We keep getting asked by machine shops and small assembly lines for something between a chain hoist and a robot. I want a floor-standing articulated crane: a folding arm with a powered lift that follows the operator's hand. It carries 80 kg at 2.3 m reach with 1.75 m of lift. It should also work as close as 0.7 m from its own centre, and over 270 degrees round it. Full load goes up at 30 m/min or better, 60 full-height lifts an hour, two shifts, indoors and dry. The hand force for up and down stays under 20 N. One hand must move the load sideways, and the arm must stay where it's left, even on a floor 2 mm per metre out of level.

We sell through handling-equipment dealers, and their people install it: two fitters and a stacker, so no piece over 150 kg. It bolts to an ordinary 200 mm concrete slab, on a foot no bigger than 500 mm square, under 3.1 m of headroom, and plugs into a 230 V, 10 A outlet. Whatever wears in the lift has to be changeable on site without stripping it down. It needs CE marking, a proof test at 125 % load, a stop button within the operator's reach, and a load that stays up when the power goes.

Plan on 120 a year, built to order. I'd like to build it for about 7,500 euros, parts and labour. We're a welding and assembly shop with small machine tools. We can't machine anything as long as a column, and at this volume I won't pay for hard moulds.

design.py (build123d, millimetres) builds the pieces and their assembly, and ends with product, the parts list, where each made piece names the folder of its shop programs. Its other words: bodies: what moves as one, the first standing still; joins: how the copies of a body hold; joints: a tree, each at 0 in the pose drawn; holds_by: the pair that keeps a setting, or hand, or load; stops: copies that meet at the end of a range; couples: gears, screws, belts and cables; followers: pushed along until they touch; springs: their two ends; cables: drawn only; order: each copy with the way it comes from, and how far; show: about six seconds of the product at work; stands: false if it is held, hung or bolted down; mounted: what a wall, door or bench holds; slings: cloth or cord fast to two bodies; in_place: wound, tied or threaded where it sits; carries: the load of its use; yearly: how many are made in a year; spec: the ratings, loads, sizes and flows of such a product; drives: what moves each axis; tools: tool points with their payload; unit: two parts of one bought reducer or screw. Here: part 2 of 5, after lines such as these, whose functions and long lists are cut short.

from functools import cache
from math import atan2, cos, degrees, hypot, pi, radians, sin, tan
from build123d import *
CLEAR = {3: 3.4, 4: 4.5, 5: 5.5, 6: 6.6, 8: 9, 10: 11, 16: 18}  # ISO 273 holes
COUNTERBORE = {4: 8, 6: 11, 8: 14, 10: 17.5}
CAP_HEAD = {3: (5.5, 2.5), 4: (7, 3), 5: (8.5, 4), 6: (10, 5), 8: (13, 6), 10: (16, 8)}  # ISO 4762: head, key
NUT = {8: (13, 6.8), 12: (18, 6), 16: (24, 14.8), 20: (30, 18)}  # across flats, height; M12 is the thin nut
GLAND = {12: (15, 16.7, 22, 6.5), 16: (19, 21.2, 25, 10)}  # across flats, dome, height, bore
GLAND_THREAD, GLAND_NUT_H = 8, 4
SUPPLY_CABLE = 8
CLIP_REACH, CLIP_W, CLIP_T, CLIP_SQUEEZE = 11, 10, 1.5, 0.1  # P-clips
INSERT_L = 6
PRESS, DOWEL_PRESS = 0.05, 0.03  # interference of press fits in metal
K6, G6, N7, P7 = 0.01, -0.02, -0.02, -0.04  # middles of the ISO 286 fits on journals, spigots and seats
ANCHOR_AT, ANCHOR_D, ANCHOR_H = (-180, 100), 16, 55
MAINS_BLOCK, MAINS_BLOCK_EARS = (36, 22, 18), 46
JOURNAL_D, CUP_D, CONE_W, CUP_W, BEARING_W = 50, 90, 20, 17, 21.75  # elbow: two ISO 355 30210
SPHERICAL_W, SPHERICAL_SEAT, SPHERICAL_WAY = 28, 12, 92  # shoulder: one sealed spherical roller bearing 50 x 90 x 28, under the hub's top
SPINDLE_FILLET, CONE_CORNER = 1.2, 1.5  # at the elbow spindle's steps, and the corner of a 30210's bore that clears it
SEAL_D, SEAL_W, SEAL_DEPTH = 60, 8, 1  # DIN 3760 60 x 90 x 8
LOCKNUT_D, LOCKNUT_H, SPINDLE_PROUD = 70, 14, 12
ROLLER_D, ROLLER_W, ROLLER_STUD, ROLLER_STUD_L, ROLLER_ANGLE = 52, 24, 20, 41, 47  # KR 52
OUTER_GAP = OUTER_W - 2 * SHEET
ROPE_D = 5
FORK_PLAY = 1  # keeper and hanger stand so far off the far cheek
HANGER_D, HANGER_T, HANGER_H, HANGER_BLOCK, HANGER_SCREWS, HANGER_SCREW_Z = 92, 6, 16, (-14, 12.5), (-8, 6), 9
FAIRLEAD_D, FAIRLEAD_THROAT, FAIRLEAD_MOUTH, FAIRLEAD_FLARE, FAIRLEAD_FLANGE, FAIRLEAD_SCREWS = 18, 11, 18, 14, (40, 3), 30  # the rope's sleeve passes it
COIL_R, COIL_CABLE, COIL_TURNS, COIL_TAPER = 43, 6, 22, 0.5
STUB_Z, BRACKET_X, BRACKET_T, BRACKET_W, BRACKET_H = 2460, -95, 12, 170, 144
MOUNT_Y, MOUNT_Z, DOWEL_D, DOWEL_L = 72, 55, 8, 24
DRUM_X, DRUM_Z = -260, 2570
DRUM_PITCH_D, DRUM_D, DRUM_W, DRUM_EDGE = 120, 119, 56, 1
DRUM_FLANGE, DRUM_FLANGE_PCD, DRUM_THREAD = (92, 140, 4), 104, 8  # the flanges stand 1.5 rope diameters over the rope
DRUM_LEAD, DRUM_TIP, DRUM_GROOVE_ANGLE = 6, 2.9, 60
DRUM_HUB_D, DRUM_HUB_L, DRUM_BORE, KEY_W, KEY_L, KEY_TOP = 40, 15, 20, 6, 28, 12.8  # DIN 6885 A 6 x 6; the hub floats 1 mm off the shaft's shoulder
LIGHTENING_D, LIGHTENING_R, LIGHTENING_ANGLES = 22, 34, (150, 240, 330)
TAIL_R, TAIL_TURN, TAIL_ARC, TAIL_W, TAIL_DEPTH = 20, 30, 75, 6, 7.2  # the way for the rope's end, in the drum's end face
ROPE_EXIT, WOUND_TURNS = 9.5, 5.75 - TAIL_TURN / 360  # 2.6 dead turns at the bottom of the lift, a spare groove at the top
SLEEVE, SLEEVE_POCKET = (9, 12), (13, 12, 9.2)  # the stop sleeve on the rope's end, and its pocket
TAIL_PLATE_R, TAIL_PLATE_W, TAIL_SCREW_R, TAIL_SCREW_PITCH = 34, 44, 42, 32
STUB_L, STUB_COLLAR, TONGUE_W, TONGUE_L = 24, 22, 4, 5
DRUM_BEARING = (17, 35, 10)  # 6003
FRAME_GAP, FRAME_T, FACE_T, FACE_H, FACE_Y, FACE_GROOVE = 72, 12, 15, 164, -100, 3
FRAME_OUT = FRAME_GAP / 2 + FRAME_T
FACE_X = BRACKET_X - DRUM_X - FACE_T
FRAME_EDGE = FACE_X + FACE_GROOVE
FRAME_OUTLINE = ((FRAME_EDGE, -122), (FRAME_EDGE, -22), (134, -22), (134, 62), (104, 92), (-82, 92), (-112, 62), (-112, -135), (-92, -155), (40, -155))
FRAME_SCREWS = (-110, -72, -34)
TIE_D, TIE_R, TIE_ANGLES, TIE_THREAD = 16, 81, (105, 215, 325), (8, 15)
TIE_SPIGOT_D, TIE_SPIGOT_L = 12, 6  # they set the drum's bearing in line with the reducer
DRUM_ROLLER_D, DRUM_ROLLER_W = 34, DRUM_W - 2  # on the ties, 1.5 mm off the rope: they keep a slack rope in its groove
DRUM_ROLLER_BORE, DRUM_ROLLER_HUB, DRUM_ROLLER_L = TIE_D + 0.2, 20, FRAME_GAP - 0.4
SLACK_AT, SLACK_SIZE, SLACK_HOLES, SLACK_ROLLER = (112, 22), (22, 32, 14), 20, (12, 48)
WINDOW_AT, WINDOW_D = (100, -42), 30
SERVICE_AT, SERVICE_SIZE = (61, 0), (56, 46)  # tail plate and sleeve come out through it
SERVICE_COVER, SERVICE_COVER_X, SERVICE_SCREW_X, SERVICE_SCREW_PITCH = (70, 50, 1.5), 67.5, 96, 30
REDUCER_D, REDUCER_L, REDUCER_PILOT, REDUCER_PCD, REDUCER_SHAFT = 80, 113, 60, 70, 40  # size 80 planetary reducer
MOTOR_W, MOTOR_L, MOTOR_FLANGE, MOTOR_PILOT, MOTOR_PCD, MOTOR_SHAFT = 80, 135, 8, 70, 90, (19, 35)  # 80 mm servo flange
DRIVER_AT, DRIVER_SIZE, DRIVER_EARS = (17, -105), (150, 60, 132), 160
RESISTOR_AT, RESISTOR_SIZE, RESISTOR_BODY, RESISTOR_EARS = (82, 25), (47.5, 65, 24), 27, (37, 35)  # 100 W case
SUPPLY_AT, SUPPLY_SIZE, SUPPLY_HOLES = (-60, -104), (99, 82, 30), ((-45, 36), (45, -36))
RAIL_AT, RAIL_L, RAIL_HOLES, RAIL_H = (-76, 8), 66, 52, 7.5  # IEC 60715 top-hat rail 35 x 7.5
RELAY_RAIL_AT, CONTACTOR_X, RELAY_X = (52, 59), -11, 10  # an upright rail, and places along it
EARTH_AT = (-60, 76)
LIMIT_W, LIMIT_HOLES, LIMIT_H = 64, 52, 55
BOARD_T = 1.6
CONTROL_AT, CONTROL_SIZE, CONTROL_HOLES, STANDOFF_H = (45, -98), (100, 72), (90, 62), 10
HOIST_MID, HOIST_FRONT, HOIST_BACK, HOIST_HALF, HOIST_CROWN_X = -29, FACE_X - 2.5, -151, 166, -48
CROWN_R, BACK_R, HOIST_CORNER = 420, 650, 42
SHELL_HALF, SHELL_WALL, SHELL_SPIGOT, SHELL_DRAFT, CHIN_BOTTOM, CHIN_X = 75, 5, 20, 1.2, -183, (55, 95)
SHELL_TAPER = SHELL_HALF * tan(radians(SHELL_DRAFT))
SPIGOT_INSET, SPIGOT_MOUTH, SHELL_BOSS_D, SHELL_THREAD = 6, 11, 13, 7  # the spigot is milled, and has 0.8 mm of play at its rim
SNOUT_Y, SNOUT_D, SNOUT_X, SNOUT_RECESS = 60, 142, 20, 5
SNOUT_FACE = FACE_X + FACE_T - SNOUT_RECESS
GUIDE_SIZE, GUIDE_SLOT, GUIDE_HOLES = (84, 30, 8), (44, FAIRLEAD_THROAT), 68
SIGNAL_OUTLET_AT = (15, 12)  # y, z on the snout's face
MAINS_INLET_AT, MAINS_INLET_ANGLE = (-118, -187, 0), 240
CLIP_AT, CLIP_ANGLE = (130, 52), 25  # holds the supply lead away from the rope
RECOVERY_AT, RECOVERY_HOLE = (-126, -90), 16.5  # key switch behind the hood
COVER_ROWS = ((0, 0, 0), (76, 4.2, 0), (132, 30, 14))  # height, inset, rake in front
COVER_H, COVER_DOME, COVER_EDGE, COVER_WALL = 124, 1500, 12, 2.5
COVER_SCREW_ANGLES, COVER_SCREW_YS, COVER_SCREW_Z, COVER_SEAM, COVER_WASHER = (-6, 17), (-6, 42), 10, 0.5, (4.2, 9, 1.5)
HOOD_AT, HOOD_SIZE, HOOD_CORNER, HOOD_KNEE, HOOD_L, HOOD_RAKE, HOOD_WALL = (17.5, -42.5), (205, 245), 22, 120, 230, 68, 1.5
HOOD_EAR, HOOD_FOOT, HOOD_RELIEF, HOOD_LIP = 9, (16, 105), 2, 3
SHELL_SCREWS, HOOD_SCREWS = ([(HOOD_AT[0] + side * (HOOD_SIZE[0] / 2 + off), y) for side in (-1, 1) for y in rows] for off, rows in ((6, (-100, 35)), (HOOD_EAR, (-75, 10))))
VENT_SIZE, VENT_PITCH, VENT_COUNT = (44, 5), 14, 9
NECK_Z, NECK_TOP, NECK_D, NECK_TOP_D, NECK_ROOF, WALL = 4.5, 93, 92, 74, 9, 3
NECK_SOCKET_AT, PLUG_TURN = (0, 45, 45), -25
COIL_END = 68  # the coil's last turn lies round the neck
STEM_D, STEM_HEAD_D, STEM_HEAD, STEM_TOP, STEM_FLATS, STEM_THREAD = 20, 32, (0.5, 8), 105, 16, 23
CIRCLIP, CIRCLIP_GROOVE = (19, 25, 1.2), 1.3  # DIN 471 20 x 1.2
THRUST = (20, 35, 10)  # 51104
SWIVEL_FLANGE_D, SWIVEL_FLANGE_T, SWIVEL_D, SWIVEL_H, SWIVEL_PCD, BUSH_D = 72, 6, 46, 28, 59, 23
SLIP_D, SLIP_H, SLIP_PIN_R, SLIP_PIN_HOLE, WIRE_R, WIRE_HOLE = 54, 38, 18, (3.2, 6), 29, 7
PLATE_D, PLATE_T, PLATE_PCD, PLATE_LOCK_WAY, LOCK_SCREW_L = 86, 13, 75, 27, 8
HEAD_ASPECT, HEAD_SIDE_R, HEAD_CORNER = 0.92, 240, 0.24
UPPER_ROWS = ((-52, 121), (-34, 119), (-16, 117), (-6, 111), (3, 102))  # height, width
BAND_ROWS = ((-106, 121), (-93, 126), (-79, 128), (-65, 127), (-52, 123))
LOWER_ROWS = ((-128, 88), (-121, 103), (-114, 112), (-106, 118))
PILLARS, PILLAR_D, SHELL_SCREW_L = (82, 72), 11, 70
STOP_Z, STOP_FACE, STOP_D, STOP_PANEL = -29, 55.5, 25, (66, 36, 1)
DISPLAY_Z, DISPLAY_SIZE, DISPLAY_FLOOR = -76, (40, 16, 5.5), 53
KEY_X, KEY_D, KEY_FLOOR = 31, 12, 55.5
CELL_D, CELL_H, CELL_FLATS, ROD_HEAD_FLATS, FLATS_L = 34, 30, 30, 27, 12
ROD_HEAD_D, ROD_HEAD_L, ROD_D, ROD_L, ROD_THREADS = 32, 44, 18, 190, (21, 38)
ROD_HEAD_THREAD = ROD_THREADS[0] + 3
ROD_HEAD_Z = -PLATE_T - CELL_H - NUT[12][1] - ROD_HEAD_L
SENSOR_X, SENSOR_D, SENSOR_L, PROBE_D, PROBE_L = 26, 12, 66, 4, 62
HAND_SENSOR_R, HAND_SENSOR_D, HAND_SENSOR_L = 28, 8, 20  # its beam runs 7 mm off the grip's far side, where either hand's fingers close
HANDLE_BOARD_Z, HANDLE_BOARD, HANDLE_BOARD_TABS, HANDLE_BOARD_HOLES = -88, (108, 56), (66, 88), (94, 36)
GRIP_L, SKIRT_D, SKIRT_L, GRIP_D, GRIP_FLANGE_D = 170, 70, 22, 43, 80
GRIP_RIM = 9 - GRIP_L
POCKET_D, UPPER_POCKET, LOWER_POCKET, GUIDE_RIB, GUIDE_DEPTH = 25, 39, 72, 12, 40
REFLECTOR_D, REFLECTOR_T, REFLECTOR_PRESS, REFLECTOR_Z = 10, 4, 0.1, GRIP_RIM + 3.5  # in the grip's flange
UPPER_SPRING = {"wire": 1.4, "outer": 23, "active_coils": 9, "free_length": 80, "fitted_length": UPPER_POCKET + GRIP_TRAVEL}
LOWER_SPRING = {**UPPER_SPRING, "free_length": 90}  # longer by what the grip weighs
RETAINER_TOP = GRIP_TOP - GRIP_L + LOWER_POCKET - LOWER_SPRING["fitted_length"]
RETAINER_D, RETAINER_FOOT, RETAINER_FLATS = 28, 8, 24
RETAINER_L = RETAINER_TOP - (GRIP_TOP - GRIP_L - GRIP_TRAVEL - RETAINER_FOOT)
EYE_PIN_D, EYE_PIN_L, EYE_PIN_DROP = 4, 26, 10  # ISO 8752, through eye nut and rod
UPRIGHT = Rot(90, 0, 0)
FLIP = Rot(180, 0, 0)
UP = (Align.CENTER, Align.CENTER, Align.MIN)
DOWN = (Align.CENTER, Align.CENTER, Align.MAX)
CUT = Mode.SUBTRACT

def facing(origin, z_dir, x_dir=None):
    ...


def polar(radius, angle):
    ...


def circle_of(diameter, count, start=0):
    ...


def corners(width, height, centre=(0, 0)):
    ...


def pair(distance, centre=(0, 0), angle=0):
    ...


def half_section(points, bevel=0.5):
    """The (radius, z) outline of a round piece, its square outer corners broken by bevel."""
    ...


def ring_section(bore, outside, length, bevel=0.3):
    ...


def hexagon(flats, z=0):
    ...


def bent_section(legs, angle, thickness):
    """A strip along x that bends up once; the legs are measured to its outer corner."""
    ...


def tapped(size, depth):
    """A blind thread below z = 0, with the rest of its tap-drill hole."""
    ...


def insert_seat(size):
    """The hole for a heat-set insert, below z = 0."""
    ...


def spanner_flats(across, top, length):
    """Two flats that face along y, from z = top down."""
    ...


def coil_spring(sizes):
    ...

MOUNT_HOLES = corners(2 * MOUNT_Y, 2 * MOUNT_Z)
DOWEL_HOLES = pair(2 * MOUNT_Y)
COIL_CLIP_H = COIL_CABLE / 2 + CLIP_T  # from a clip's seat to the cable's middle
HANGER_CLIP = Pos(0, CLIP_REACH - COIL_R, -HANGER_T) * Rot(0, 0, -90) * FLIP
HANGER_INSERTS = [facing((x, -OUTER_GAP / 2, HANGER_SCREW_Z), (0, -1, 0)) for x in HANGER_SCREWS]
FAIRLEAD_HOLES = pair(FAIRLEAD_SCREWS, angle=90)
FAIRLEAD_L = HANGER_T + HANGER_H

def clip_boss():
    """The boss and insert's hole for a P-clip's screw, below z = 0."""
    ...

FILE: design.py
def make_coil_hanger():
    """Holds the fairlead under the sheave; its disc carries the coil's upper clip."""
    with BuildPart() as hanger:
        revolve(half_section([(0, -HANGER_T), (HANGER_D / 2, -HANGER_T), (HANGER_D / 2, 0), (0, 0)], 1), Axis.Z)
        with Locations((sum(HANGER_BLOCK) / 2, -FORK_PLAY / 2, 0)):
            Box(HANGER_BLOCK[1] - HANGER_BLOCK[0], OUTER_GAP - FORK_PLAY, HANGER_H, align=UP)
        chamfer(hanger.edges().group_by(Axis.Z)[-1], 1)
        Hole(FAIRLEAD_D / 2 + 0.15)
        with Locations(HANGER_CLIP):
            clip_boss()
        with Locations(*HANGER_INSERTS, *[Pos(x, y, -HANGER_T) * FLIP for x, y in FAIRLEAD_HOLES]):
            insert_seat(4)
    return hanger.part


def fairlead_section():
    """The bell mouth leaves the throat at a tangent."""
    throat, flare, body, (flange, foot) = FAIRLEAD_THROAT / 2, (FAIRLEAD_MOUTH - FAIRLEAD_THROAT) / 2, FAIRLEAD_D / 2, FAIRLEAD_FLANGE
    with BuildSketch(Plane.XZ) as section:
        with BuildLine():
            Polyline((throat + flare, -foot), (flange / 2, -foot), (flange / 2, 0), (body, 0), (body, FAIRLEAD_L), (throat + 1, FAIRLEAD_L), (throat, FAIRLEAD_L - 3), (throat, FAIRLEAD_FLARE - foot))
            TangentArc((throat, FAIRLEAD_FLARE - foot), (throat + flare, -foot), tangent=(0, -1))
        make_face()
        chamfer(section.vertices().filter_by(lambda v: v.X > body + 1 or (v.X > body - 0.1 and v.Y > 1)), 0.5)
    return section.sketch


def make_fairlead():
    """A hardened eye, changed from below: it takes the rope's side pull when the arms are towed."""
    with BuildPart() as fairlead:
        revolve(fairlead_section(), Axis.Z)
        with Locations(*FAIRLEAD_HOLES):
            Hole(CLEAR[4] / 2)
    return fairlead.part


# ================================================================ hoist frame and drum
TIES = [polar(TIE_R, angle) for angle in TIE_ANGLES]
REDUCER_HOLES = circle_of(REDUCER_PCD, 4)
MOTOR_HOLES = circle_of(MOTOR_PCD, 4, 45)
DRIVER_HOLES = pair(DRIVER_EARS, DRIVER_AT)
RESISTOR_HOLES = corners(*RESISTOR_EARS, RESISTOR_AT)
SUPPLY_SCREWS = [(SUPPLY_AT[0] + x, SUPPLY_AT[1] + y) for x, y in SUPPLY_HOLES]
RAIL_SCREWS = pair(RAIL_HOLES, RAIL_AT) + pair(RAIL_HOLES, RELAY_RAIL_AT, 90)
SLACK_SCREWS = pair(SLACK_HOLES, SLACK_AT, 90)
LIMIT_SCREWS = corners(LIMIT_HOLES, LIMIT_HOLES)
STANDOFFS = corners(*CONTROL_HOLES, CONTROL_AT)
SERVICE_SCREWS = pair(SERVICE_SCREW_PITCH, (SERVICE_SCREW_X, 0), 90)
FACE_SCREWS = [(side * (FRAME_GAP + FRAME_T) / 2, y - FACE_Y) for side in (-1, 1) for y in FRAME_SCREWS]
FACE_MOUNT = STUB_Z - DRUM_Z - FACE_Y  # the bracket's middle on the face plate
FACE_SCREW_SEAT, EDGE_THREAD, PILOT_DEPTH = FACE_T - 6.5, 18, 4
DRUM_HUB_HOLE, STUB_HOLE = DRUM_HUB_D + 4, DRUM_BEARING[1] - 5


def frame_plate():
    """What both side plates share; z = 0 is the inner face of the bearing plate and the outer face of the motor plate."""
    with BuildPart() as plate:
        with BuildSketch() as outline:
            Polygon(*FRAME_OUTLINE, align=None)
            fillet(outline.vertices().filter_by(lambda v: v.X < FRAME_EDGE), 6)
            with Locations(WINDOW_AT):
                Circle(WINDOW_D / 2, mode=CUT)
        extrude(amount=FRAME_T)
        with Locations(*TIES):
            Hole(TIE_SPIGOT_D / 2)
        with Locations(*[facing((FRAME_EDGE, y, FRAME_T / 2), (1, 0, 0)) for y in FRAME_SCREWS]):
            add(tapped(6, EDGE_THREAD), mode=CUT)
    return plate.part


def make_motor_plate():
    with BuildPart() as plate:
        add(frame_plate())
        Hole(DRUM_HUB_HOLE / 2)
        Cylinder(REDUCER_PILOT / 2, PILOT_DEPTH, align=UP, mode=CUT)
        with Locations(*REDUCER_HOLES):
            Hole(CLEAR[6] / 2)
        with Locations(*SHELL_SCREWS):
            Hole(5 / 2)
        with Locations(*DRIVER_HOLES, *RESISTOR_HOLES):
            Hole(4 / 2)
    return plate.part


def make_bearing_plate():
    with BuildPart() as plate:
        add(frame_plate())
        with Locations((0, 0, FRAME_T)):
            CounterBoreHole(STUB_HOLE / 2, (DRUM_BEARING[1] + N7) / 2, DRUM_BEARING[2])
        with Locations(*LIMIT_SCREWS, *RAIL_SCREWS, *SLACK_SCREWS, *SERVICE_SCREWS, EARTH_AT):
            Hole(4 / 2)
        with Locations(*STANDOFFS, *SUPPLY_SCREWS):
            Hole(3 / 2)
        with BuildSketch(), Locations(SERVICE_AT):
            RectangleRounded(*SERVICE_SIZE, 3)
        extrude(amount=FRAME_T, mode=CUT)
    return plate.part


def make_service_cover():
    with BuildPart() as cover:
        with BuildSketch():
            with Locations((SERVICE_COVER_X, 0)):
                RectangleRounded(*SERVICE_COVER[:2], 3)
            with Locations(*SERVICE_SCREWS):
                Circle(CLEAR[4] / 2, mode=CUT)
        extrude(amount=SERVICE_COVER[2])
    return cover.part


def make_face_plate():
    with BuildPart() as plate:
        with BuildSketch():
            RectangleRounded(BRACKET_W, FACE_H, 6)
        extrude(amount=FACE_T)
        with Locations(*pair(FRAME_GAP + FRAME_T)):
            Box(FRAME_T + 0.4, FACE_H, FACE_GROOVE, align=UP, mode=CUT)  # takes a side plate's edge
        with Locations(*[(x, y, FACE_T) for x, y in FACE_SCREWS]):
            CounterBoreHole(CLEAR[6] / 2, COUNTERBORE[6] / 2, FACE_T - FACE_SCREW_SEAT)
        with Locations((0, FACE_MOUNT)):
            with Locations(*MOUNT_HOLES):
                Hole(8 / 2)
            with Locations(*DOWEL_HOLES):
                Hole((DOWEL_D - DOWEL_PRESS) / 2)
    return plate.part


def make_frame_tie():
    spigot, body, top = (TIE_SPIGOT_D + G6) / 2, TIE_D / 2, FRAME_GAP + TIE_SPIGOT_L
    with BuildPart() as tie:
        revolve(half_section([(0, -TIE_SPIGOT_L), (spigot, -TIE_SPIGOT_L), (spigot, 0), (body, 0), (body, FRAME_GAP), (spigot, FRAME_GAP), (spigot, top), (0, top)], 0.3), Axis.Z)
        with Locations(Pos(0, 0, top), Pos(0, 0, -TIE_SPIGOT_L) * FLIP):
            add(tapped(*TIE_THREAD), mode=CUT)
    return tie.part


def make_drum_roller():
    """Its barrel lies between the drum's flanges, its hubs reach past them to the side plates."""
    bore, hub, barrel, half, end = DRUM_ROLLER_BORE / 2, DRUM_ROLLER_HUB / 2, DRUM_ROLLER_D / 2, DRUM_ROLLER_W / 2, DRUM_ROLLER_L / 2
    with BuildPart() as roller:
        revolve(half_section([(bore, -end), (hub, -end), (hub, -half), (barrel, -half), (barrel, half), (hub, half), (hub, end), (bore, end)], 0.3), Axis.Z)
    return roller.part


GROOVE_ROOT = (DRUM_PITCH_D - ROPE_D) / 2
LIGHTENING = [polar(LIGHTENING_R, angle) for angle in LIGHTENING_ANGLES]
DRUM_FLANGE_HOLES = circle_of(DRUM_FLANGE_PCD, 4, 45)
TAIL_CENTRE = Rot(0, 0, TAIL_TURN) * Pos(0, DRUM_PITCH_D / 2 - TAIL_R)
SLEEVE_SEAT = TAIL_CENTRE * Rot(0, 0, -TAIL_ARC) * Pos(0, TAIL_R)  # x runs on along the rope
TAIL_SCREWS = pair(TAIL_SCREW_PITCH, (0, TAIL_SCREW_R))


def tail_way():
    """The rope's end leaves the barrel at a tangent and curves inward to its sleeve."""
    with BuildLine() as way:
        Line((-TAIL_R - TAIL_W, TAIL_R), (0, TAIL_R))
        CenterArc((0, 0), TAIL_R, 90, -TAIL_ARC)
    return TAIL_CENTRE * way.wire()


def sleeve_pocket():
    with BuildSketch(Plane.XY.offset(-DRUM_W / 2)) as pocket, Locations(SLEEVE_SEAT):
        RectangleRounded(*SLEEVE_POCKET[:2], 2, align=(Align.MIN, Align.CENTER))
    return pocket.sketch


def drum_blank():
    half, rim = DRUM_W / 2, DRUM_D / 2
    with BuildPart() as blank:
        revolve(half_section([
            (DRUM_BORE / 2, -half), (rim - DRUM_EDGE, -half), (rim, DRUM_EDGE - half), (rim, half - DRUM_EDGE), (rim - DRUM_EDGE, half),
            (DRUM_HUB_D / 2, half), (DRUM_HUB_D / 2, half + DRUM_HUB_L), (DRUM_BORE / 2, half + DRUM_HUB_L)]), Axis.Z)
    return blank.part


def make_drum():
    """Right-hand rope groove between two screwed flanges; the sleeve on the rope's end bears on the shoulder of a pocket in the end face."""
    half, rise = DRUM_W / 2, DRUM_D / 2 + 0.5 - GROOVE_ROOT
    mouth = DRUM_TIP / 2 + rise * tan(radians(DRUM_GROOVE_ANGLE / 2))
    with BuildPart() as turn:
        with BuildSketch(Plane.XZ):
            Polygon((GROOVE_ROOT, -DRUM_TIP / 2), (GROOVE_ROOT + rise, -mouth), (GROOVE_ROOT + rise, mouth), (GROOVE_ROOT, DRUM_TIP / 2), align=None)
        sweep(path=Edge.make_helix(DRUM_LEAD, DRUM_LEAD, GROOVE_ROOT), is_frenet=True)
    with BuildPart() as drum:
        add(drum_blank())
        for k in range(-7, 4):
            with Locations((0, 0, ROPE_EXIT + k * DRUM_LEAD)):
                add(turn.part, mode=CUT)
        Box(KEY_TOP, KEY_W, 2 * DRUM_W, align=(Align.MIN, Align.CENTER, Align.CENTER), mode=CUT)
        with Locations(*LIGHTENING):
            Hole(LIGHTENING_D / 2)
        with BuildSketch(Plane.XY.offset(-half)):
            SlotArc(tail_way(), TAIL_W)
        extrude(amount=TAIL_DEPTH, dir=(0, 0, 1), mode=CUT)
        extrude(sleeve_pocket(), SLEEVE_POCKET[2], dir=(0, 0, 1), mode=CUT)
        with Locations(*[Pos(x, y, -half) * FLIP for x, y in TAIL_SCREWS]):
            add(tapped(5, DRUM_THREAD + 2), mode=CUT)
        with Locations(*[facing((x, y, side * half), (0, 0, side)) for side in (-1, 1) for x, y in DRUM_FLANGE_HOLES]):
            add(tapped(4, DRUM_THREAD), mode=CUT)
    return drum.part


def make_drum_flange():
    with BuildPart() as flange:
        revolve(ring_section(*DRUM_FLANGE, 0), Axis.Z)
        with Locations(*DRUM_FLANGE_HOLES):
            Hole(CLEAR[4] / 2)
    return flange.part


def make_tail_flange():
    """The flange on the rope's end has a gap for the tail plate."""
    with BuildPart() as flange:
        add(make_drum_flange())
        Box(TAIL_PLATE_W + 0.6, DRUM_FLANGE[1], DRUM_FLANGE[2], align=(Align.CENTER, Align.MIN, Align.MIN), mode=CUT)
    return flange.part


def make_tail_plate():
    """Completes the flange, and shuts the rope's end and its sleeve in the drum; it takes none of the rope's pull."""
    with BuildPart() as plate:
        with BuildSketch() as outline:
            Circle(DRUM_FLANGE[1] / 2)
            with Locations((0, TAIL_PLATE_R)):
                Rectangle(TAIL_PLATE_W, DRUM_FLANGE[1], align=(Align.CENTER, Align.MIN), mode=Mode.INTERSECT)
            fillet(outline.vertices().group_by(Axis.Y)[0], 3)
            with Locations(*TAIL_SCREWS):
                Circle(CLEAR[5] / 2, mode=CUT)
        extrude(amount=DRUM_FLANGE[2])
    return plate.part


STUB_REACH = FRAME_OUT - DRUM_W / 2


def make_drum_stub():
    """Pressed into the drum; the slot in its end turns the limit switch."""
    shank, journal, collar = (DRUM_BORE + PRESS) / 2, (DRUM_BEARING[0] + K6) / 2, STUB_REACH - DRUM_BEARING[2]
    with BuildPart() as stub:
        revolve(half_section([(0, -STUB_L), (shank, -STUB_L), (shank, 0), (STUB_COLLAR / 2, 0), (STUB_COLLAR / 2, collar), (journal, collar), (journal, STUB_REACH), (0, STUB_REACH)]), Axis.Z)
        with Locations((0, 0, STUB_REACH)):
            Box(STUB_COLLAR, TONGUE_W, TONGUE_L, align=DOWN, mode=CUT)
    return stub.part


def make_rope_guide():
    with BuildPart() as guide:
        with BuildSketch():
            RectangleRounded(*GUIDE_SIZE[:2], 8)
            SlotOverall(*GUIDE_SLOT, mode=CUT)
            with Locations(*pair(GUIDE_HOLES)):
                Circle(CLEAR[4] / 2, mode=CUT)
        extrude(amount=GUIDE_SIZE[2])
    return guide.part


# ================================================================ hoist covers
def hoist_outline(inset, z=0, rake=0, corner=None):
    """Flat in front, crowned at the top, bottom and back."""
    with BuildSketch(Plane.XY.offset(z)) as outline:
        with Locations((HOIST_FRONT - inset - rake, HOIST_MID)):
            Rectangle(4 * HOIST_HALF, 4 * HOIST_HALF, align=(Align.MAX, Align.CENTER))
        for side in (1, -1):
            with Locations((HOIST_CROWN_X, HOIST_MID + side * (HOIST_HALF - CROWN_R))):
                Circle(CROWN_R - inset, mode=Mode.INTERSECT)
        with Locations((HOIST_BACK + BACK_R, HOIST_MID)):
            Circle(BACK_R - inset, mode=Mode.INTERSECT)
        fillet(outline.vertices(), corner or HOIST_CORNER - inset / 2)
    return outline.sketch


def round_the_seam(inset, z):
    """The places of the cover's screws, square to the hoist's top, bottom and front."""
    ways = [(side, Vector(sin(radians(angle)), side * cos(radians(angle)), 0)) for side in (1, -1) for angle in COVER_SCREW_ANGLES]
    crowns = [facing(Vector(HOIST_CROWN_X, HOIST_MID + side * (HOIST_HALF - CROWN_R), z) + way * (CROWN_R - inset), way) for side, way in ways]
    return crowns + [facing((HOIST_FRONT - inset, y, z), (1, 0, 0)) for y in COVER_SCREW_YS]


COVER_SLOPE = COVER_ROWS[1][1] / COVER_ROWS[1][0]
COVER_SCREWS = round_the_seam(SHELL_TAPER + COVER_SLOPE * COVER_SCREW_Z, COVER_SCREW_Z)
SPIGOT_THREADS = round_the_seam(SPIGOT_INSET, SHELL_HALF + COVER_SCREW_Z)
MAINS_INLET = facing(MAINS_INLET_AT, polar(1, MAINS_INLET_ANGLE))
SIGNAL_OUTLET = facing((SNOUT_FACE, *SIGNAL_OUTLET_AT), (1, 0, 0))
GUIDE_PLACE = facing((SNOUT_FACE, DRUM_PITCH_D / 2, 0), (1, 0, 0), (0, 0, 1))
GUIDE_THREADS = [GUIDE_PLACE * Pos(x, y) for x, y in pair(GUIDE_HOLES)]
SNOUT = facing((SNOUT_X, SNOUT_Y, 0), (1, 0, 0))


def shell_section(inset, z):
    """The outline with the chin that backs the face plate, drafted both ways from z = 0."""
    inset += abs(z) * tan(radians(SHELL_DRAFT))
    front, bottom = HOIST_FRONT - inset, CHIN_BOTTOM + inset
    with BuildSketch(Plane.XY.offset(z)) as section:
        Polygon((CHIN_X[0], HOIST_MID), (CHIN_X[0], bottom + 10), (CHIN_X[1], bottom), (front, bottom), (front, HOIST_MID), align=None)
        fillet(section.vertices().sort_by_distance((front, bottom, 0))[0], 10 - inset)
        add(hoist_outline(inset))
    return section.sketch


def spigot_mouth(z):
    """Its corners leave the spigot an even wall."""
    return hoist_outline(SPIGOT_MOUTH, z, corner=HOIST_CORNER - SPIGOT_MOUTH)


def hood_mouth(z):
    with BuildSketch(Plane.XY.offset(z)) as mouth, Locations(HOOD_AT):
        RectangleRounded(HOOD_SIZE[0] - 2 * HOOD_LIP, HOOD_SIZE[1] - 2 * HOOD_LIP, HOOD_CORNER - HOOD_LIP)
    return mouth.sketch


@cache
def shell_body(stock=0):
    """The housing's middle as a solid; stock is what the casting has for milling."""
    with BuildPart() as body:
        with Locations(SNOUT):
            Cylinder(SNOUT_D / 2, SNOUT_FACE + SNOUT_RECESS - SNOUT_X, align=UP)
        fillet(body.edges().filter_by(GeomType.CIRCLE).sort_by(Axis.X)[-1], 5)
        loft([shell_section(0, z) for z in (-SHELL_HALF, 0, SHELL_HALF)], ruled=True)
        extrude(hoist_outline(SPIGOT_INSET - stock, SHELL_HALF), SHELL_SPIGOT, taper=SHELL_DRAFT if stock else 0)
        with Locations(MAINS_INLET):
            Cylinder(13, 8, align=DOWN)
    return body.part


@cache
def shell_casting(stock=0):
    with BuildPart() as room:
        loft([shell_section(SHELL_WALL, z) for z in (SHELL_WALL - SHELL_HALF, 0, SHELL_HALF - SHELL_WALL)], ruled=True)
        extrude(spigot_mouth(0), SHELL_HALF + SHELL_SPIGOT)
        extrude(hood_mouth(0), -SHELL_HALF)
        with Locations(SNOUT):
            Cylinder(SNOUT_D / 2 - SHELL_WALL, SNOUT_FACE - SHELL_THREAD - SNOUT_X, align=UP)
        with Locations((FACE_X, FRAME_OUTLINE[0][1] - 10, -FRAME_OUT - 4)):  # way for the side plates, closed by the face plate
            Box(40, FRAME_OUTLINE[1][1] - FRAME_OUTLINE[0][1] + 14, 2 * SHELL_HALF, align=(Align.CENTER, Align.MIN, Align.MIN))
    with BuildPart() as casting:
        add(shell_body(stock))
        add(room.part, mode=CUT)
        with Locations(SNOUT * Pos(0, 0, SNOUT_FACE - SNOUT_X)):
            Cylinder(SNOUT_D / 2 - 10, SNOUT_RECESS, align=UP, mode=CUT)
        with BuildSketch(Plane(GUIDE_PLACE)):
            SlotOverall(GUIDE_SLOT[0] + 4, GUIDE_SLOT[1] + 6)
        extrude(amount=-SHELL_THREAD, mode=CUT)
        with Locations(*[(x, y, -SHELL_HALF) for x, y in SHELL_SCREWS]):
            Cylinder(SHELL_BOSS_D / 2, SHELL_HALF - FRAME_OUT + stock, align=UP)
    return casting.part


def make_hoist_shell():
    """The middle of the housing: slides over the frame from the motor's side and carries snout, cover and hood."""
    with BuildPart() as shell:
        add(shell_casting())
        with Locations(*[(x, y, -SHELL_HALF) for x, y in SHELL_SCREWS]):
            Cylinder(CLEAR[5] / 2, SHELL_HALF - FRAME_OUT, align=UP, mode=CUT)
        with Locations(*[(x, y, -SHELL_HALF) for x, y in (*HOOD_SCREWS, CLIP_AT)]):
            Cylinder(4 / 2, SHELL_WALL, align=UP, mode=CUT)
        with Locations((*RECOVERY_AT, -SHELL_HALF)):
            Cylinder(RECOVERY_HOLE / 2, SHELL_WALL, align=UP, mode=CUT)
        for size, places in ((4, SPIGOT_THREADS + GUIDE_THREADS), (16, [SIGNAL_OUTLET, MAINS_INLET])):
            with Locations(*places):
                Cylinder(size / 2, 3 * SHELL_THREAD, mode=CUT)
    return shell.part


@cache
def cover_body(wall, below=0):
    """The control cover's outside, or with its wall the room in it."""
    rows = [(-below, wall - COVER_SLOPE * below, 0), *[(z - 0.2 * wall, inset + wall, rake + 0.05 * wall) for z, inset, rake in COVER_ROWS[1:]]]
    with BuildPart() as body:
        loft([hoist_outline(SHELL_TAPER + inset, z, rake) for z, inset, rake in rows], ruled=True)
        with Locations(Pos(0, HOIST_MID, COVER_H - COVER_DOME) * Rot(90, 0, 0) * Rot(0, 0, -90)):
            Sphere(COVER_DOME - wall, mode=Mode.INTERSECT)
        fillet(body.faces().sort_by(Axis.Z)[-1].edges(), COVER_EDGE - wall)
    return body.part


def make_control_cover():
    with BuildPart() as cover:
        add(cover_body(0, -COVER_SEAM))
        add(cover_body(COVER_WALL, 1), mode=CUT)
        with Locations(*COVER_SCREWS):
            Cylinder(CLEAR[4] / 2, 4 * COVER_WALL, mode=CUT)
    return cover.part


HOOD_EARS = [(x - HOOD_AT[0], HOOD_AT[1] - y) for x, y in HOOD_SCREWS]
HOOD_FOOT_Y = (HOOD_EARS[0][1] + HOOD_EARS[1][1]) / 2
HOOD_BEND, HOOD_RIM = 1.25 * HOOD_WALL, HOOD_L - HOOD_WALL
HOOD_SLOPE = degrees(atan2(HOOD_RIM - HOOD_KNEE, HOOD_RAKE))
SIDE_VENTS = Plane(origin=(-HOOD_SIZE[0] / 4, 0, HOOD_L * 0.55), x_dir=(1, 0, 0), z_dir=(0, 1, 0))
LID_SETBACK = HOOD_WALL * tan(radians(HOOD_SLOPE / 2))
LID_LEGS = (HOOD_SIZE[0] - HOOD_RAKE + LID_SETBACK, hypot(HOOD_RAKE, HOOD_RIM - HOOD_KNEE) + LID_SETBACK)
LID_CORNER = HOOD_CORNER / cos(radians(HOOD_SLOPE))  # the hood's round corner, as the raked leg meets it
LID_VENTS = [(LID_LEGS[0] / 2 + p.position.X, p.position.Y) for p in GridLocations(VENT_SIZE[0] + 8, VENT_PITCH, 2, VENT_COUNT)]


def make_motor_hood():
    """A sheet wrapped round motor and driver, with a foot on two sides; air enters by the slots below."""
    width, height = HOOD_SIZE
    with BuildPart() as form:
        with BuildSketch(Plane.XZ) as side:
            Polygon((-width / 2, 0), (width / 2, 0), (width / 2, HOOD_KNEE), (width / 2 - HOOD_RAKE, HOOD_RIM), (-width / 2, HOOD_RIM), align=None)
            fillet(side.vertices().sort_by_distance((width / 2 - HOOD_RAKE, HOOD_RIM, 0))[0], HOOD_BEND)
        extrude(amount=height, both=True)
        with BuildSketch():
            RectangleRounded(width, height, HOOD_CORNER)
        extrude(amount=HOOD_L, mode=Mode.INTERSECT)
    with BuildPart() as foot:
        extrude(bent_section((HOOD_FOOT[0] + HOOD_WALL, 4 * HOOD_WALL), 90, HOOD_WALL), HOOD_FOOT[1] / 2, both=True)
    with BuildPart() as hood:
        thicken(form.faces().filter_by(lambda face: abs(face.normal_at().Z) < 0.01), -HOOD_WALL)
        for side in (-1, 1):
            with Locations((side * width / 2, HOOD_FOOT_Y)):
                Box(4 * HOOD_WALL, HOOD_FOOT[1] + 2 * HOOD_RELIEF, 3 * HOOD_WALL, align=UP, mode=CUT)
            with Locations(Pos(side * (width / 2 + HOOD_FOOT[0]), HOOD_FOOT_Y) * Rot(0, 0, 90 + 90 * side)):
                add(foot.part)
        with Locations(*HOOD_EARS):
            Cylinder(CLEAR[4] / 2, HOOD_WALL, align=UP, mode=CUT)
        with BuildSketch(SIDE_VENTS):
            with GridLocations(0, VENT_PITCH, 1, VENT_COUNT):
                SlotOverall(*VENT_SIZE)
        extrude(amount=height, mode=CUT)
    return hood.part


def make_hood_lid():
    """Bent once and welded on the hood's rim; air leaves by its slots. z = 0 is its outside."""
    half = HOOD_SIZE[1] / 2
    raked = Plane(origin=(LID_LEGS[0], 0, 0), x_dir=(1, 0, 0)).rotated((0, -HOOD_SLOPE, 0))
    with BuildPart() as lid:
        extrude(bent_section(LID_LEGS, HOOD_SLOPE, HOOD_WALL), half, both=True)
        fillet(lid.edges().filter_by(Axis.Z).group_by(Axis.X)[0], HOOD_CORNER)
        with BuildSketch(raked):
            for side in (-1, 1):
                with Locations((LID_LEGS[1], side * half)):
                    Rectangle(2 * LID_CORNER, 2 * HOOD_CORNER)
                with Locations((LID_LEGS[1] - LID_CORNER, side * (half - HOOD_CORNER))):
                    Ellipse(LID_CORNER, HOOD_CORNER, mode=CUT)
        extrude(amount=HOOD_WALL, mode=CUT)
        with BuildSketch(), Locations(*LID_VENTS):
            SlotOverall(*VENT_SIZE)
        extrude(amount=HOOD_WALL, mode=CUT)
    return lid.part


def make_control_board():
    with BuildPart() as board:
        with BuildSketch():
            RectangleRounded(*CONTROL_SIZE, 2)
            with Locations(*corners(*CONTROL_HOLES)):
                Circle(3.2 / 2, mode=CUT)
        extrude(amount=BOARD_T)
    return board.part


# ================================================================ handle
SWIVEL_HOLES = circle_of(SWIVEL_PCD, 4, 45)
PLATE_HOLES = circle_of(PLATE_PCD, 4, 45)
STEM_SHOULDER = NECK_TOP - NECK_ROOF
THRUST_TOP = STEM_HEAD[1] + THRUST[2]
NECK_SOCKET = facing(NECK_SOCKET_AT, (0, 1, 0), (1, 0, 0)) * Rot(0, 0, -PLUG_TURN)
NECK_CLIP = facing((COIL_R - COIL_CLIP_H, 0, COIL_END - CLIP_REACH), (1, 0, 0), (0, 0, 1))


def make_swivel_stem():
    """Its flats key the neck and, above that, take a spanner while the rope's stud is tightened."""
    shank = STEM_D / 2 - 0.015
    with BuildPart() as stem:
        revolve(half_section([(0, STEM_HEAD[0]), (STEM_HEAD_D / 2, STEM_HEAD[0]), (STEM_HEAD_D / 2, STEM_HEAD[1]), (shank, STEM_HEAD[1]), (shank, STEM_TOP), (0, STEM_TOP)]), Axis.Z)
        with Locations((0, 0, NECK_TOP)):
            add(plain_ring(CIRCLIP[0], CIRCLIP[1], CIRCLIP_GROOVE), mode=CUT)
        with Locations((0, 0, STEM_TOP)):
            add(tapped(10, STEM_THREAD), mode=CUT)
        spanner_flats(STEM_FLATS, STEM_TOP, STEM_TOP - STEM_SHOULDER)
    return stem.part


def make_swivel_cup():
    cavity = THRUST[1] / 2 + 0.05
    with BuildPart() as cup:
        revolve(half_section([
            (cavity, 0), (SWIVEL_FLANGE_D / 2, 0), (SWIVEL_FLANGE_D / 2, SWIVEL_FLANGE_T), (SWIVEL_D / 2, SWIVEL_FLANGE_T), (SWIVEL_D / 2, SWIVEL_H),
            (BUSH_D / 2, SWIVEL_H), (BUSH_D / 2, THRUST_TOP), (cavity, THRUST_TOP)]), Axis.Z)
        with Locations(*SWIVEL_HOLES):
            Hole(CLEAR[5] / 2)
        with Locations((-WIRE_R, 0)):
            Hole(WIRE_HOLE / 2)
        with Locations((SLIP_PIN_R, 0, SWIVEL_H)):
            Hole(SLIP_PIN_HOLE[0] / 2, SLIP_PIN_HOLE[1])  # takes the slip ring's drive pin
    return cup.part


PLATE_LOCK = facing((0, PLATE_D / 2, -PLATE_T / 2), (0, 1, 0))
ROD_LOCK = facing((0, ROD_HEAD_D / 2, ROD_HEAD_THREAD / 2), (0, 1, 0))
CELL_LOCK = facing((-ROD_HEAD_D / 2, 0, ROD_HEAD_L - 7), (-1, 0, 0))
CELL_LOCK_WAY = (ROD_HEAD_D - 12) / 2


def make_top_plate():
    with BuildPart() as plate:
        revolve(half_section([(12 / 2, -PLATE_T), (PLATE_D / 2, -PLATE_T), (PLATE_D / 2, 0), (12 / 2, 0)]), Axis.Z)
        with Locations(*SWIVEL_HOLES):
            Hole(5 / 2)
        with Locations(*PLATE_HOLES):
            Hole(4 / 2)
        with Locations((SENSOR_X, 0)):
            Hole(6 / 2)
        with Locations((-WIRE_R, 0)):
            Hole(WIRE_HOLE / 2)
        with Locations(PLATE_LOCK):  # M5 set screw on the load cell's stud
            Cylinder(CLEAR[5] / 2, PLATE_LOCK_WAY, align=DOWN, mode=CUT)
            Cylinder(5 / 2, PLATE_D / 2, align=DOWN, mode=CUT)
    return plate.part


def make_rod_head():
    """Joins load cell and rod; its underside seats the upper spring and stops the grip."""
    with BuildPart() as head:
        revolve(ring_section(0, ROD_HEAD_D, ROD_HEAD_L), Axis.Z)
        with Locations(FLIP):
            add(tapped(16, ROD_HEAD_THREAD), mode=CUT)
        Hole(12 / 2)
        with Locations(ROD_LOCK, CELL_LOCK):
            Cylinder(5 / 2, ROD_HEAD_D / 2, align=DOWN, mode=CUT)  # M5 set screws on the rod and on the load cell's stud
        spanner_flats(ROD_HEAD_FLATS, ROD_HEAD_L, FLATS_L)
    return head.part


EYE_Z = RETAINER_TOP - RETAINER_L

ROD_PIN_Z = EYE_Z - EYE_PIN_DROP - ROD_HEAD_Z


def make_load_rod():
    relief, upper, lower = 6.5, ROD_THREADS[0], -ROD_L - ROD_THREADS[1]
    with BuildPart() as rod:
        revolve(half_section([
            (0, lower), (8, lower), (8, -ROD_L - 4), (relief, -ROD_L - 4), (relief, -ROD_L), (ROD_D / 2, -ROD_L), (ROD_D / 2, 0),
            (relief, 0), (relief, 4), (8, 4), (8, upper), (0, upper)]), Axis.Z)
        with Locations(Pos(0, 0, ROD_PIN_Z) * UPRIGHT):
            Hole(EYE_PIN_D / 2)
    return rod.part


RETAINER_SLEEVE = RETAINER_TOP - (ROD_HEAD_Z - ROD_L)


def make_spring_retainer():
    """Seats the lower spring, stops the grip and takes the play out of the pinned eye nut."""
    sleeve, foot = POCKET_D / 2 - 0.2, RETAINER_FOOT - RETAINER_L
    with BuildPart() as retainer:
        revolve(half_section([
            (8, -RETAINER_L), (RETAINER_D / 2, -RETAINER_L), (RETAINER_D / 2, foot), (sleeve, foot), (sleeve, 0),
            (ROD_D / 2 + 0.1, 0), (ROD_D / 2 + 0.1, -RETAINER_SLEEVE), (8, -RETAINER_SLEEVE)], 0.3), Axis.Z)
        with Locations(*[(x, y, -RETAINER_L) for x, y in pair(RETAINER_FLATS + RETAINER_FOOT, angle=90)]):
            Box(RETAINER_D, RETAINER_FOOT, RETAINER_FOOT - 2, align=UP, mode=CUT)
    return retainer.part


def grip_section():
    skirt, flange, pocket, bore = SKIRT_D / 2, GRIP_FLANGE_D / 2, POCKET_D / 2, ROD_D / 2 + 0.1
    waist, rim, lower = GRIP_D / 2, GRIP_RIM, LOWER_POCKET - GRIP_L
    with BuildSketch(Plane.XZ) as section:
        with BuildLine():
            Polyline((waist - 2, rim + 13), (flange, rim + 1), (flange, rim - 3), (waist, -GRIP_L), (pocket, -GRIP_L), (pocket, lower), (bore, lower),
                     (bore, -UPPER_POCKET), (pocket, -UPPER_POCKET), (pocket, 0), (skirt, 0), (skirt, -SKIRT_L), (waist - 1, -SKIRT_L - 17))
            ThreePointArc((waist - 1, -SKIRT_L - 17), (waist, -GRIP_L / 2), (waist - 2, rim + 13))
        make_face()
        fillet(section.vertices().filter_by(lambda v: waist - 2.1 < v.X < waist - 0.9), 10)
        chamfer(section.vertices().filter_by(lambda v: v.Y > -0.1 or v.X < bore + 0.1 or (v.Y < 0.1 - GRIP_L and v.X < pocket + 0.1)), 0.5)
    return section.sketch


def make_grip():
    with BuildPart() as grip:
        revolve(grip_section(), Axis.Z)
        with BuildSketch():
            SlotCenterPoint((0, SKIRT_D / 2), (0, HAND_SENSOR_R), GUIDE_RIB)
        extrude(amount=-GUIDE_DEPTH, mode=CUT)  # runs on the lower shell's rib and lets the hand sensor's beam through
        with Locations((0, HAND_SENSOR_R, REFLECTOR_Z)):
            Cylinder(REFLECTOR_D / 2, REFLECTOR_Z + GRIP_L, align=DOWN, mode=CUT)
            Cylinder(HAND_SENSOR_D / 2, REFLECTOR_D, align=UP, mode=CUT)
    return grip.part


def make_upper_spring():
    return coil_spring(UPPER_SPRING)


def make_lower_spring():
    return coil_spring(LOWER_SPRING)


def make_neck():
    """Covers swivel and slip ring; it stays with the rope while the head turns."""
    with BuildPart() as neck:
        revolve(half_section([
            (NECK_D / 2 - WALL, NECK_Z), (NECK_D / 2, NECK_Z), (NECK_TOP_D / 2 + 0.5, NECK_TOP - 4), (NECK_TOP_D / 2 - 3, NECK_TOP), (STEM_D / 2 + 0.2, NECK_TOP),
            (STEM_D / 2 + 0.2, STEM_SHOULDER), (NECK_TOP_D / 2 - WALL + 1, STEM_SHOULDER)], 0), Axis.Z)
        with Locations(*[(x, y, NECK_TOP) for x, y in pair(STEM_FLATS + 0.4 + WALL, angle=90)]):
            Box(STEM_D, WALL, NECK_ROOF, align=DOWN)
        with Locations(NECK_CLIP * Pos(CLIP_REACH / 4, 0)):
            Box(2 * CLIP_REACH, CLIP_W + 4, WALL, align=DOWN)
        with Locations(NECK_CLIP * Pos(CLIP_REACH / 2, 0)):
            Box(2 * CLIP_REACH, CLIP_W + 1, 2 * WALL, align=UP, mode=CUT)  # seat of the coil's lower clip
        with Locations(NECK_CLIP):
            clip_boss()
        with Locations(NECK_SOCKET):
            Cylinder(13, WALL + 4, align=DOWN)
            Cylinder(13, 2 * WALL, align=UP, mode=CUT)
            Cylinder(8.2, WALL + 4, align=DOWN, mode=CUT)
        with Locations(NECK_SOCKET * Pos(0, 0, -WALL)):
            Cylinder(11.5, 8, align=DOWN, mode=CUT)
    return neck.part


def head_outline(width, z):
    """Four crowned sides with round corners."""
    with BuildSketch(Plane.XY.offset(z)) as outline:
        Rectangle(2 * width, 2 * width)
        for angle in (0, 90, 180, 270):
            with Locations(Rot(0, 0, angle + 180) * Pos(HEAD_SIDE_R - width / 2 * (HEAD_ASPECT if angle % 180 else 1), 0)):
                Circle(HEAD_SIDE_R, mode=Mode.INTERSECT)
        fillet(outline.vertices(), HEAD_CORNER * width)
    return outline.sketch


@cache
def head_body(rows, wall=0):
    with BuildPart() as body:
        loft([head_outline(width - 2 * wall, z) for z, width in rows])
    return body.part


PILLAR_AT = corners(*PILLARS)
HEAD_FLOOR = -PLATE_T - 4
BAND_BOTTOM, BAND_TOP, HEAD_BOTTOM = BAND_ROWS[0][0], BAND_ROWS[-1][0], LOWER_ROWS[0][0]
SPIGOT_H, SPIGOT_D, SPIGOT_POCKET = 2, 7.2, 8  # the band's spigots, and their pockets in both shells
SHELL_SCREW_Z = BAND_TOP + SPIGOT_H + INSERT_L + 0.3 - SHELL_SCREW_L
STOP_PLACE = facing((0, -STOP_FACE, STOP_Z), (0, -1, 0))
DISPLAY_PLACE = facing((0, -DISPLAY_FLOOR, DISPLAY_Z), (0, -1, 0), (1, 0, 0))
KEY_PLACES = [facing((side * KEY_X, -KEY_FLOOR, DISPLAY_Z), (0, -1, 0)) for side in (-1, 1)]


def pillar_set(rows, bottom, top):
    """Four screw pillars, each running into its corner of the shell."""
    with BuildPart() as pillars:
        with BuildSketch(Plane.XY.offset(bottom)):
            for x, y in PILLAR_AT:
                SlotCenterPoint((1.1 * x, 1.1 * y), (x, y), PILLAR_D)
        extrude(amount=top - bottom)
        add(head_body(rows, 1), mode=Mode.INTERSECT)
    return pillars.part


def make_upper_shell():
    with BuildPart() as room:
        add(head_body(UPPER_ROWS, WALL))
        split(bisect_by=Plane.XY.offset(HEAD_FLOOR), keep=Keep.BOTTOM)
    with BuildPart() as panel:
        with BuildSketch(Plane.XZ), Locations((0, STOP_Z)):
            RectangleRounded(*STOP_PANEL[:2], 8)
        extrude(amount=STOP_FACE + WALL)
        add(head_body(UPPER_ROWS, STOP_PANEL[2]), mode=CUT)
    with BuildPart() as shell:
        add(head_body(UPPER_ROWS))
        add(room.part, mode=CUT)
        add(panel.part, mode=CUT)  # sunk round the stop button
        add(pillar_set(UPPER_ROWS, BAND_TOP, HEAD_FLOOR))
        with Locations((0, 0, -PLATE_T)):
            Cylinder(PLATE_D / 2 + 0.3, 2 * PLATE_T, align=UP, mode=CUT)
        Hole(SENSOR_X + SENSOR_D / 2 + 1)
        with Locations(*PLATE_HOLES):
            Hole(CLEAR[4] / 2)
        with Locations(*[Pos(x, y, BAND_TOP) * FLIP for x, y in PILLAR_AT]):
            Cylinder(SPIGOT_POCKET / 2, SPIGOT_H + 0.3, align=DOWN, mode=CUT)
            with Locations((0, 0, -SPIGOT_H - 0.3)):
                insert_seat(4)
        with Locations(STOP_PLACE):
            Cylinder(STOP_D / 2, WALL + 2, align=DOWN)
            Cylinder(8.2, WALL + 2, align=DOWN, mode=CUT)
    return shell.part


def make_band():
    with BuildPart() as band:
        add(head_body(BAND_ROWS))
        add(head_body(BAND_ROWS, WALL + 0.5), mode=CUT)
        add(pillar_set(BAND_ROWS, BAND_BOTTOM, BAND_TOP))
        with Locations(*[(x, y, BAND_BOTTOM - SPIGOT_H) for x, y in PILLAR_AT]):
            Cylinder(SPIGOT_D / 2, BAND_TOP - BAND_BOTTOM + 2 * SPIGOT_H, align=UP)
            Hole(CLEAR[4] / 2)
        with Locations(DISPLAY_PLACE):
            Box(2 * KEY_X + KEY_D, DISPLAY_SIZE[1] + 6, 2 * WALL - 1)  # backing for display and keys
            Box(DISPLAY_SIZE[0] + 0.4, DISPLAY_SIZE[1] + 0.4, 12, align=UP, mode=CUT)
            Box(DISPLAY_SIZE[0] - 10, DISPLAY_SIZE[1] - 8, 12, mode=CUT)
        with Locations(*KEY_PLACES):
            Cylinder(KEY_D / 2 + 0.2, 6, align=UP, mode=CUT)
            Cylinder(2, 12, mode=CUT)
    return band.part


BOARD_BOSSES = corners(*HANDLE_BOARD_HOLES)


def make_lower_shell():
    room = ((HEAD_BOTTOM + WALL, LOWER_ROWS[0][1] + 4), (-119, 103), (-113, 111.5), (BAND_BOTTOM, LOWER_ROWS[-1][1]))
    with BuildPart() as fittings:
        with Locations(*[(x, y, HEAD_BOTTOM) for x, y in BOARD_BOSSES]):
            Cylinder(4.5, BAND_BOTTOM - HEAD_BOTTOM, align=UP)
        with Locations((0, SKIRT_D / 2, HEAD_BOTTOM)):  # web behind the grip's guide rib
            Box(2 * WALL, SKIRT_D / 2, HAND_SENSOR_L, align=(Align.CENTER, Align.MIN, Align.MIN))
        add(head_body(LOWER_ROWS, 1), mode=Mode.INTERSECT)
    with BuildPart() as shell:
        add(head_body(LOWER_ROWS))
        add(head_body(room, WALL), mode=CUT)
        add(fittings.part)
        add(pillar_set(LOWER_ROWS, HEAD_BOTTOM, BAND_BOTTOM))
        Hole(SKIRT_D / 2 + 0.6)
        with Locations((0, HAND_SENSOR_R, HEAD_BOTTOM)):  # the grip's guide rib, with the hand sensor bonded in it
            Box(GUIDE_RIB - 0.5, SKIRT_D / 2 + WALL - HAND_SENSOR_R, HAND_SENSOR_L, align=(Align.CENTER, Align.MIN, Align.MIN))
            Cylinder((GUIDE_RIB - 0.5) / 2, HAND_SENSOR_L, align=UP)
            Hole(HAND_SENSOR_D / 2 + 0.15)
        with Locations(*[(x, y, HANDLE_BOARD_Z) for x, y in BOARD_BOSSES]):
            Cylinder(4, HANDLE_BOARD_Z - BAND_BOTTOM + 4, align=DOWN)
            insert_seat(3)
        with Locations(*[Pos(x, y, SHELL_SCREW_Z) for x, y in PILLAR_AT]):
            Cylinder(COUNTERBORE[4] / 2, 20, align=DOWN, mode=CUT)
            Cylinder(CLEAR[4] / 2, 20, align=UP, mode=CUT)
        with Locations(*[Pos(x, y, BAND_BOTTOM) for x, y in PILLAR_AT]):
            Cylinder(SPIGOT_POCKET / 2, SPIGOT_H + 0.3, align=DOWN, mode=CUT)
    return shell.part


def make_handle_board():
    with BuildPart() as board:
        with BuildSketch() as outline:
            Rectangle(*HANDLE_BOARD)
            Rectangle(*HANDLE_BOARD_TABS)
            fillet(outline.vertices(), 2)
            Circle(ROD_HEAD_D / 2 + 1.5, mode=CUT)
            with Locations((SENSOR_X, 0)):
                Circle(7 / 2, mode=CUT)  # for the probe
            with Locations(*BOARD_BOSSES):
                Circle(3.2 / 2, mode=CUT)
        extrude(amount=BOARD_T)
    return board.part


# ================================================================ bought parts
@cache
def make_cap_screw(size, length):
    head, key = CAP_HEAD[size]
    with BuildPart() as screw:
        revolve(half_section([(0, -length), (size / 2, -length), (size / 2, 0), (head / 2, 0), (head / 2, size), (0, size)], size / 12), Axis.Z)
        extrude(hexagon(key, size), -0.55 * size, mode=CUT)
    return screw.part


@cache
def make_button_screw(size, length):
    rim, height = 0.95 * size, 0.55 * size
    with BuildPart() as screw:
        revolve(half_section([(0, -length), (size / 2, -length), (size / 2, 0), (rim, 0), (rim, 0.15 * height), (0.9 * rim, 0.4 * height), (0.41 * rim, height), (0, height)], 0), Axis.Z)
        extrude(hexagon(0.6 * size, height), -0.6 * height, mode=CUT)
    return screw.part


def make_set_screw(size, length):
    with BuildPart() as screw:
        revolve(half_section([(0, -length), (size / 2, -length), (size / 2, 0), (0, 0)]), Axis.Z)
        extrude(hexagon(size / 2), -2, mode=CUT)
    return screw.part


@cache
def hexagon_nut(bore, flats, height):
    with BuildPart() as nut:
        extrude(hexagon(flats), height)
        revolve(ring_section(0, 1.17 * flats, height, 0.085 * flats), Axis.Z, mode=Mode.INTERSECT)
        Hole(bore / 2)
    return nut.part


def make_nut(size):
    return hexagon_nut(size, *NUT[size])


def make_nyloc_nut():
    with BuildPart() as nut:
        add(hexagon_nut(8, 18, 10.8))
        revolve(half_section([(0, 10), (8.4, 10), (7.2, 14.4), (0, 14.4)], 0), Axis.Z)
        Hole(12 / 2)
    return nut.part


def make_gland_nut(size):
    return hexagon_nut(size, GLAND[size][0], GLAND_NUT_H)


@cache
def plain_ring(bore, outside, length, bevel=0.0):
    with BuildPart() as ring:
        revolve(ring_section(bore, outside, length, bevel), Axis.Z)
    return ring.part


def make_insert(size):
    with BuildPart() as insert:
        Cylinder((size + 1) / 2, INSERT_L, align=DOWN)
        Hole(size / 2)
    return insert.part


def make_anchor_stud():
    """What stands above the slab of a bonded M16 anchor."""
    with BuildPart() as stud:
        revolve(half_section([(0, -ANCHOR_H), (ANCHOR_D / 2, -ANCHOR_H), (ANCHOR_D / 2, 0), (0, 0)], 0.6), Axis.Z)
    return stud.part


@cache
def make_gland(size):
    flats, dome, height, bore = GLAND[size]
    with BuildPart() as gland:
        revolve(half_section([
            (0, -GLAND_THREAD), (size / 2, -GLAND_THREAD), (size / 2, 5.5), (dome / 2, 5.5),
            (dome / 2, height - 5), (0.4 * flats, height), (0, height)], 0), Axis.Z)
        extrude(hexagon(flats), 3.5)
        Hole(bore / 2)
    return gland.part


BEND_R, BEND_FOOT, BEND_NUT = 3 * SUPPLY_CABLE, 4, 14


def make_elbow_gland():
    """Turns the cable level, toward x, over three of its diameters."""
    flats, dome, _, bore = GLAND[16]
    with BuildPart() as gland:
        revolve(ring_section(0, 16, -GLAND_THREAD, 0), Axis.Z)
        extrude(hexagon(flats), BEND_FOOT)
        Hole(bore / 2)
        with BuildSketch(Plane.XY.offset(BEND_FOOT)):
            Circle(16 / 2)
            Circle(bore / 2, mode=CUT)
        revolve(axis=Axis((BEND_R, 0, BEND_FOOT), (0, 1, 0)), revolution_arc=90)
        with Locations(facing((BEND_R, 0, BEND_FOOT + BEND_R), (1, 0, 0))):
            add(plain_ring(bore, dome, BEND_NUT, 2))
    return gland.part


def make_guide_bush():
    """Bell-mouthed; the cable turns freely in it."""
    flats, _, _, bore = GLAND[16]
    with BuildPart() as bush:
        revolve(half_section([(0, -GLAND_THREAD), (8, -GLAND_THREAD), (8, 0), (9, 0), (9, 18), (0, 18)]), Axis.Z)
        extrude(hexagon(flats), 4)
        Hole(bore / 2)
        fillet(bush.edges().group_by(Axis.Z)[-1].sort_by(SortBy.RADIUS)[0], 3)
    return bush.part


def make_cable_clip(cable):
    """Its loop lies along y."""
    loop = cable / 2 + CLIP_T
    with BuildPart() as clip:
        with Locations((-CLIP_W / 2, 0)):
            Box(CLIP_REACH + CLIP_W / 2, CLIP_W, CLIP_T, align=(Align.MIN, Align.CENTER, Align.MIN))
        Hole(CLEAR[4] / 2)
        with Locations(facing((CLIP_REACH, 0, loop), (0, 1, 0))):
            Cylinder(loop, CLIP_W)
            Hole((cable - CLIP_SQUEEZE) / 2)
    return clip.part


def make_mains_terminals():
    """Three poles side by side; the cores enter along y."""
    length, width, height = MAINS_BLOCK
    with BuildPart() as block:
        Box(MAINS_BLOCK_EARS + 10, width / 2, 3, align=UP)
        Box(length, width, height, align=UP)
        with Locations(*pair(MAINS_BLOCK_EARS)):
            Hole(CLEAR[4] / 2)
        with Locations((0, 0, height)), GridLocations(length / 3, width / 2, 3, 2):
            Hole(2.5, 5)  # over the clamping screws
    return block.part


def make_spherical_ring(outer):
    """The inner ring with its rollers, or the outer ring with its seals; they part on the spherical raceway."""
    race = 40
    with BuildPart() as ring:
        revolve(ring_section(JOURNAL_D, CUP_D, SPHERICAL_W, 1), Axis.Z)
        with Locations((0, 0, SPHERICAL_W / 2)):
            Sphere(race + 0.02 * outer, mode=CUT if outer else Mode.INTERSECT)
    return ring.part


def make_bearing_cone():
    with BuildPart() as cone:
        revolve(half_section([
            (JOURNAL_D / 2, CONE_CORNER), (JOURNAL_D / 2 + CONE_CORNER, 0), (35, 0), (35, 3), (41.55, BEARING_W - CUP_W), (37.64, 19.2), (30, CONE_W), (JOURNAL_D / 2, CONE_W)], 1), Axis.Z)
    return cone.part


def make_bearing_cup():
    front = BEARING_W - CUP_W
    with BuildPart() as cup:
        revolve(half_section([(41.6, front), (CUP_D / 2, front), (CUP_D / 2, BEARING_W), (37, BEARING_W)], 1), Axis.Z)
    return cup.part


def make_shaft_seal():
    lip, case = SEAL_D / 2, CUP_D / 2
    with BuildPart() as seal:
        revolve(half_section([(lip + 1, 0), (case, 0), (case, SEAL_W), (case - 2, SEAL_W), (case - 2, 2), (lip + 3, 2), (lip + 3, SEAL_W - 1), (lip + 1, SEAL_W - 1), (lip, SEAL_W - 3)], 0), Axis.Z)
    return seal.part


def make_locknut():
    with BuildPart() as nut:
        revolve(ring_section(JOURNAL_D, LOCKNUT_D, LOCKNUT_H, 1), Axis.Z)
        with PolarLocations(LOCKNUT_D / 2, 4):
            Box(5, 6, LOCKNUT_H, align=UP, mode=CUT)
    return nut.part


def make_buffer(across, length, stud, stud_length):
    with BuildPart() as buffer:
        revolve(half_section([(0, -stud_length), (stud / 2, -stud_length), (stud / 2, 0), (across / 2, 0), (across / 2, length), (0, length)], 0.8), Axis.Z)
    return buffer.part


def make_roller_stud():
    with BuildPart() as stud:
        revolve(half_section([
            (0, -ROLLER_STUD_L), (ROLLER_STUD / 2, -ROLLER_STUD_L), (ROLLER_STUD / 2, 0), (18, 0), (18, 3), (14, 3), (14, ROLLER_W - 1), (18, ROLLER_W - 1),
            (18, ROLLER_W + 1.5), (0, ROLLER_W + 1.5)], 0.3), Axis.Z)
        extrude(hexagon(10, ROLLER_W + 1.5), -6, mode=CUT)
    return stud.part


def make_roller_ring():
    with BuildPart() as ring:
        revolve(half_section([
            (18.2, 1), (ROLLER_D / 2, 1), (ROLLER_D / 2, ROLLER_W + 1), (18.2, ROLLER_W + 1), (18.2, ROLLER_W - 1.05), (14.02, ROLLER_W - 1.05), (14.02, 3.05), (18.2, 3.05)], 0.3), Axis.Z)
    return ring.part


def ball_bearing(sizes, outer):
    bore, outside, width = sizes
    parting = bore + 0.32 * (outside - bore)
    return plain_ring(parting + 0.04, outside, width, 0.3) if outer else plain_ring(bore, parting, width, 0.3)


def make_mains_plug():
    with BuildPart() as plug:
        revolve(half_section([(0, 0), (7, 0), (9, 22), (16, 30), (18, 62), (0, 62)], 1), Axis.Z)
        with Locations(*[(x, y, 62) for x, y in circle_of(18, 3)]):
            Cylinder(2, 18, align=UP)
    return plug.part
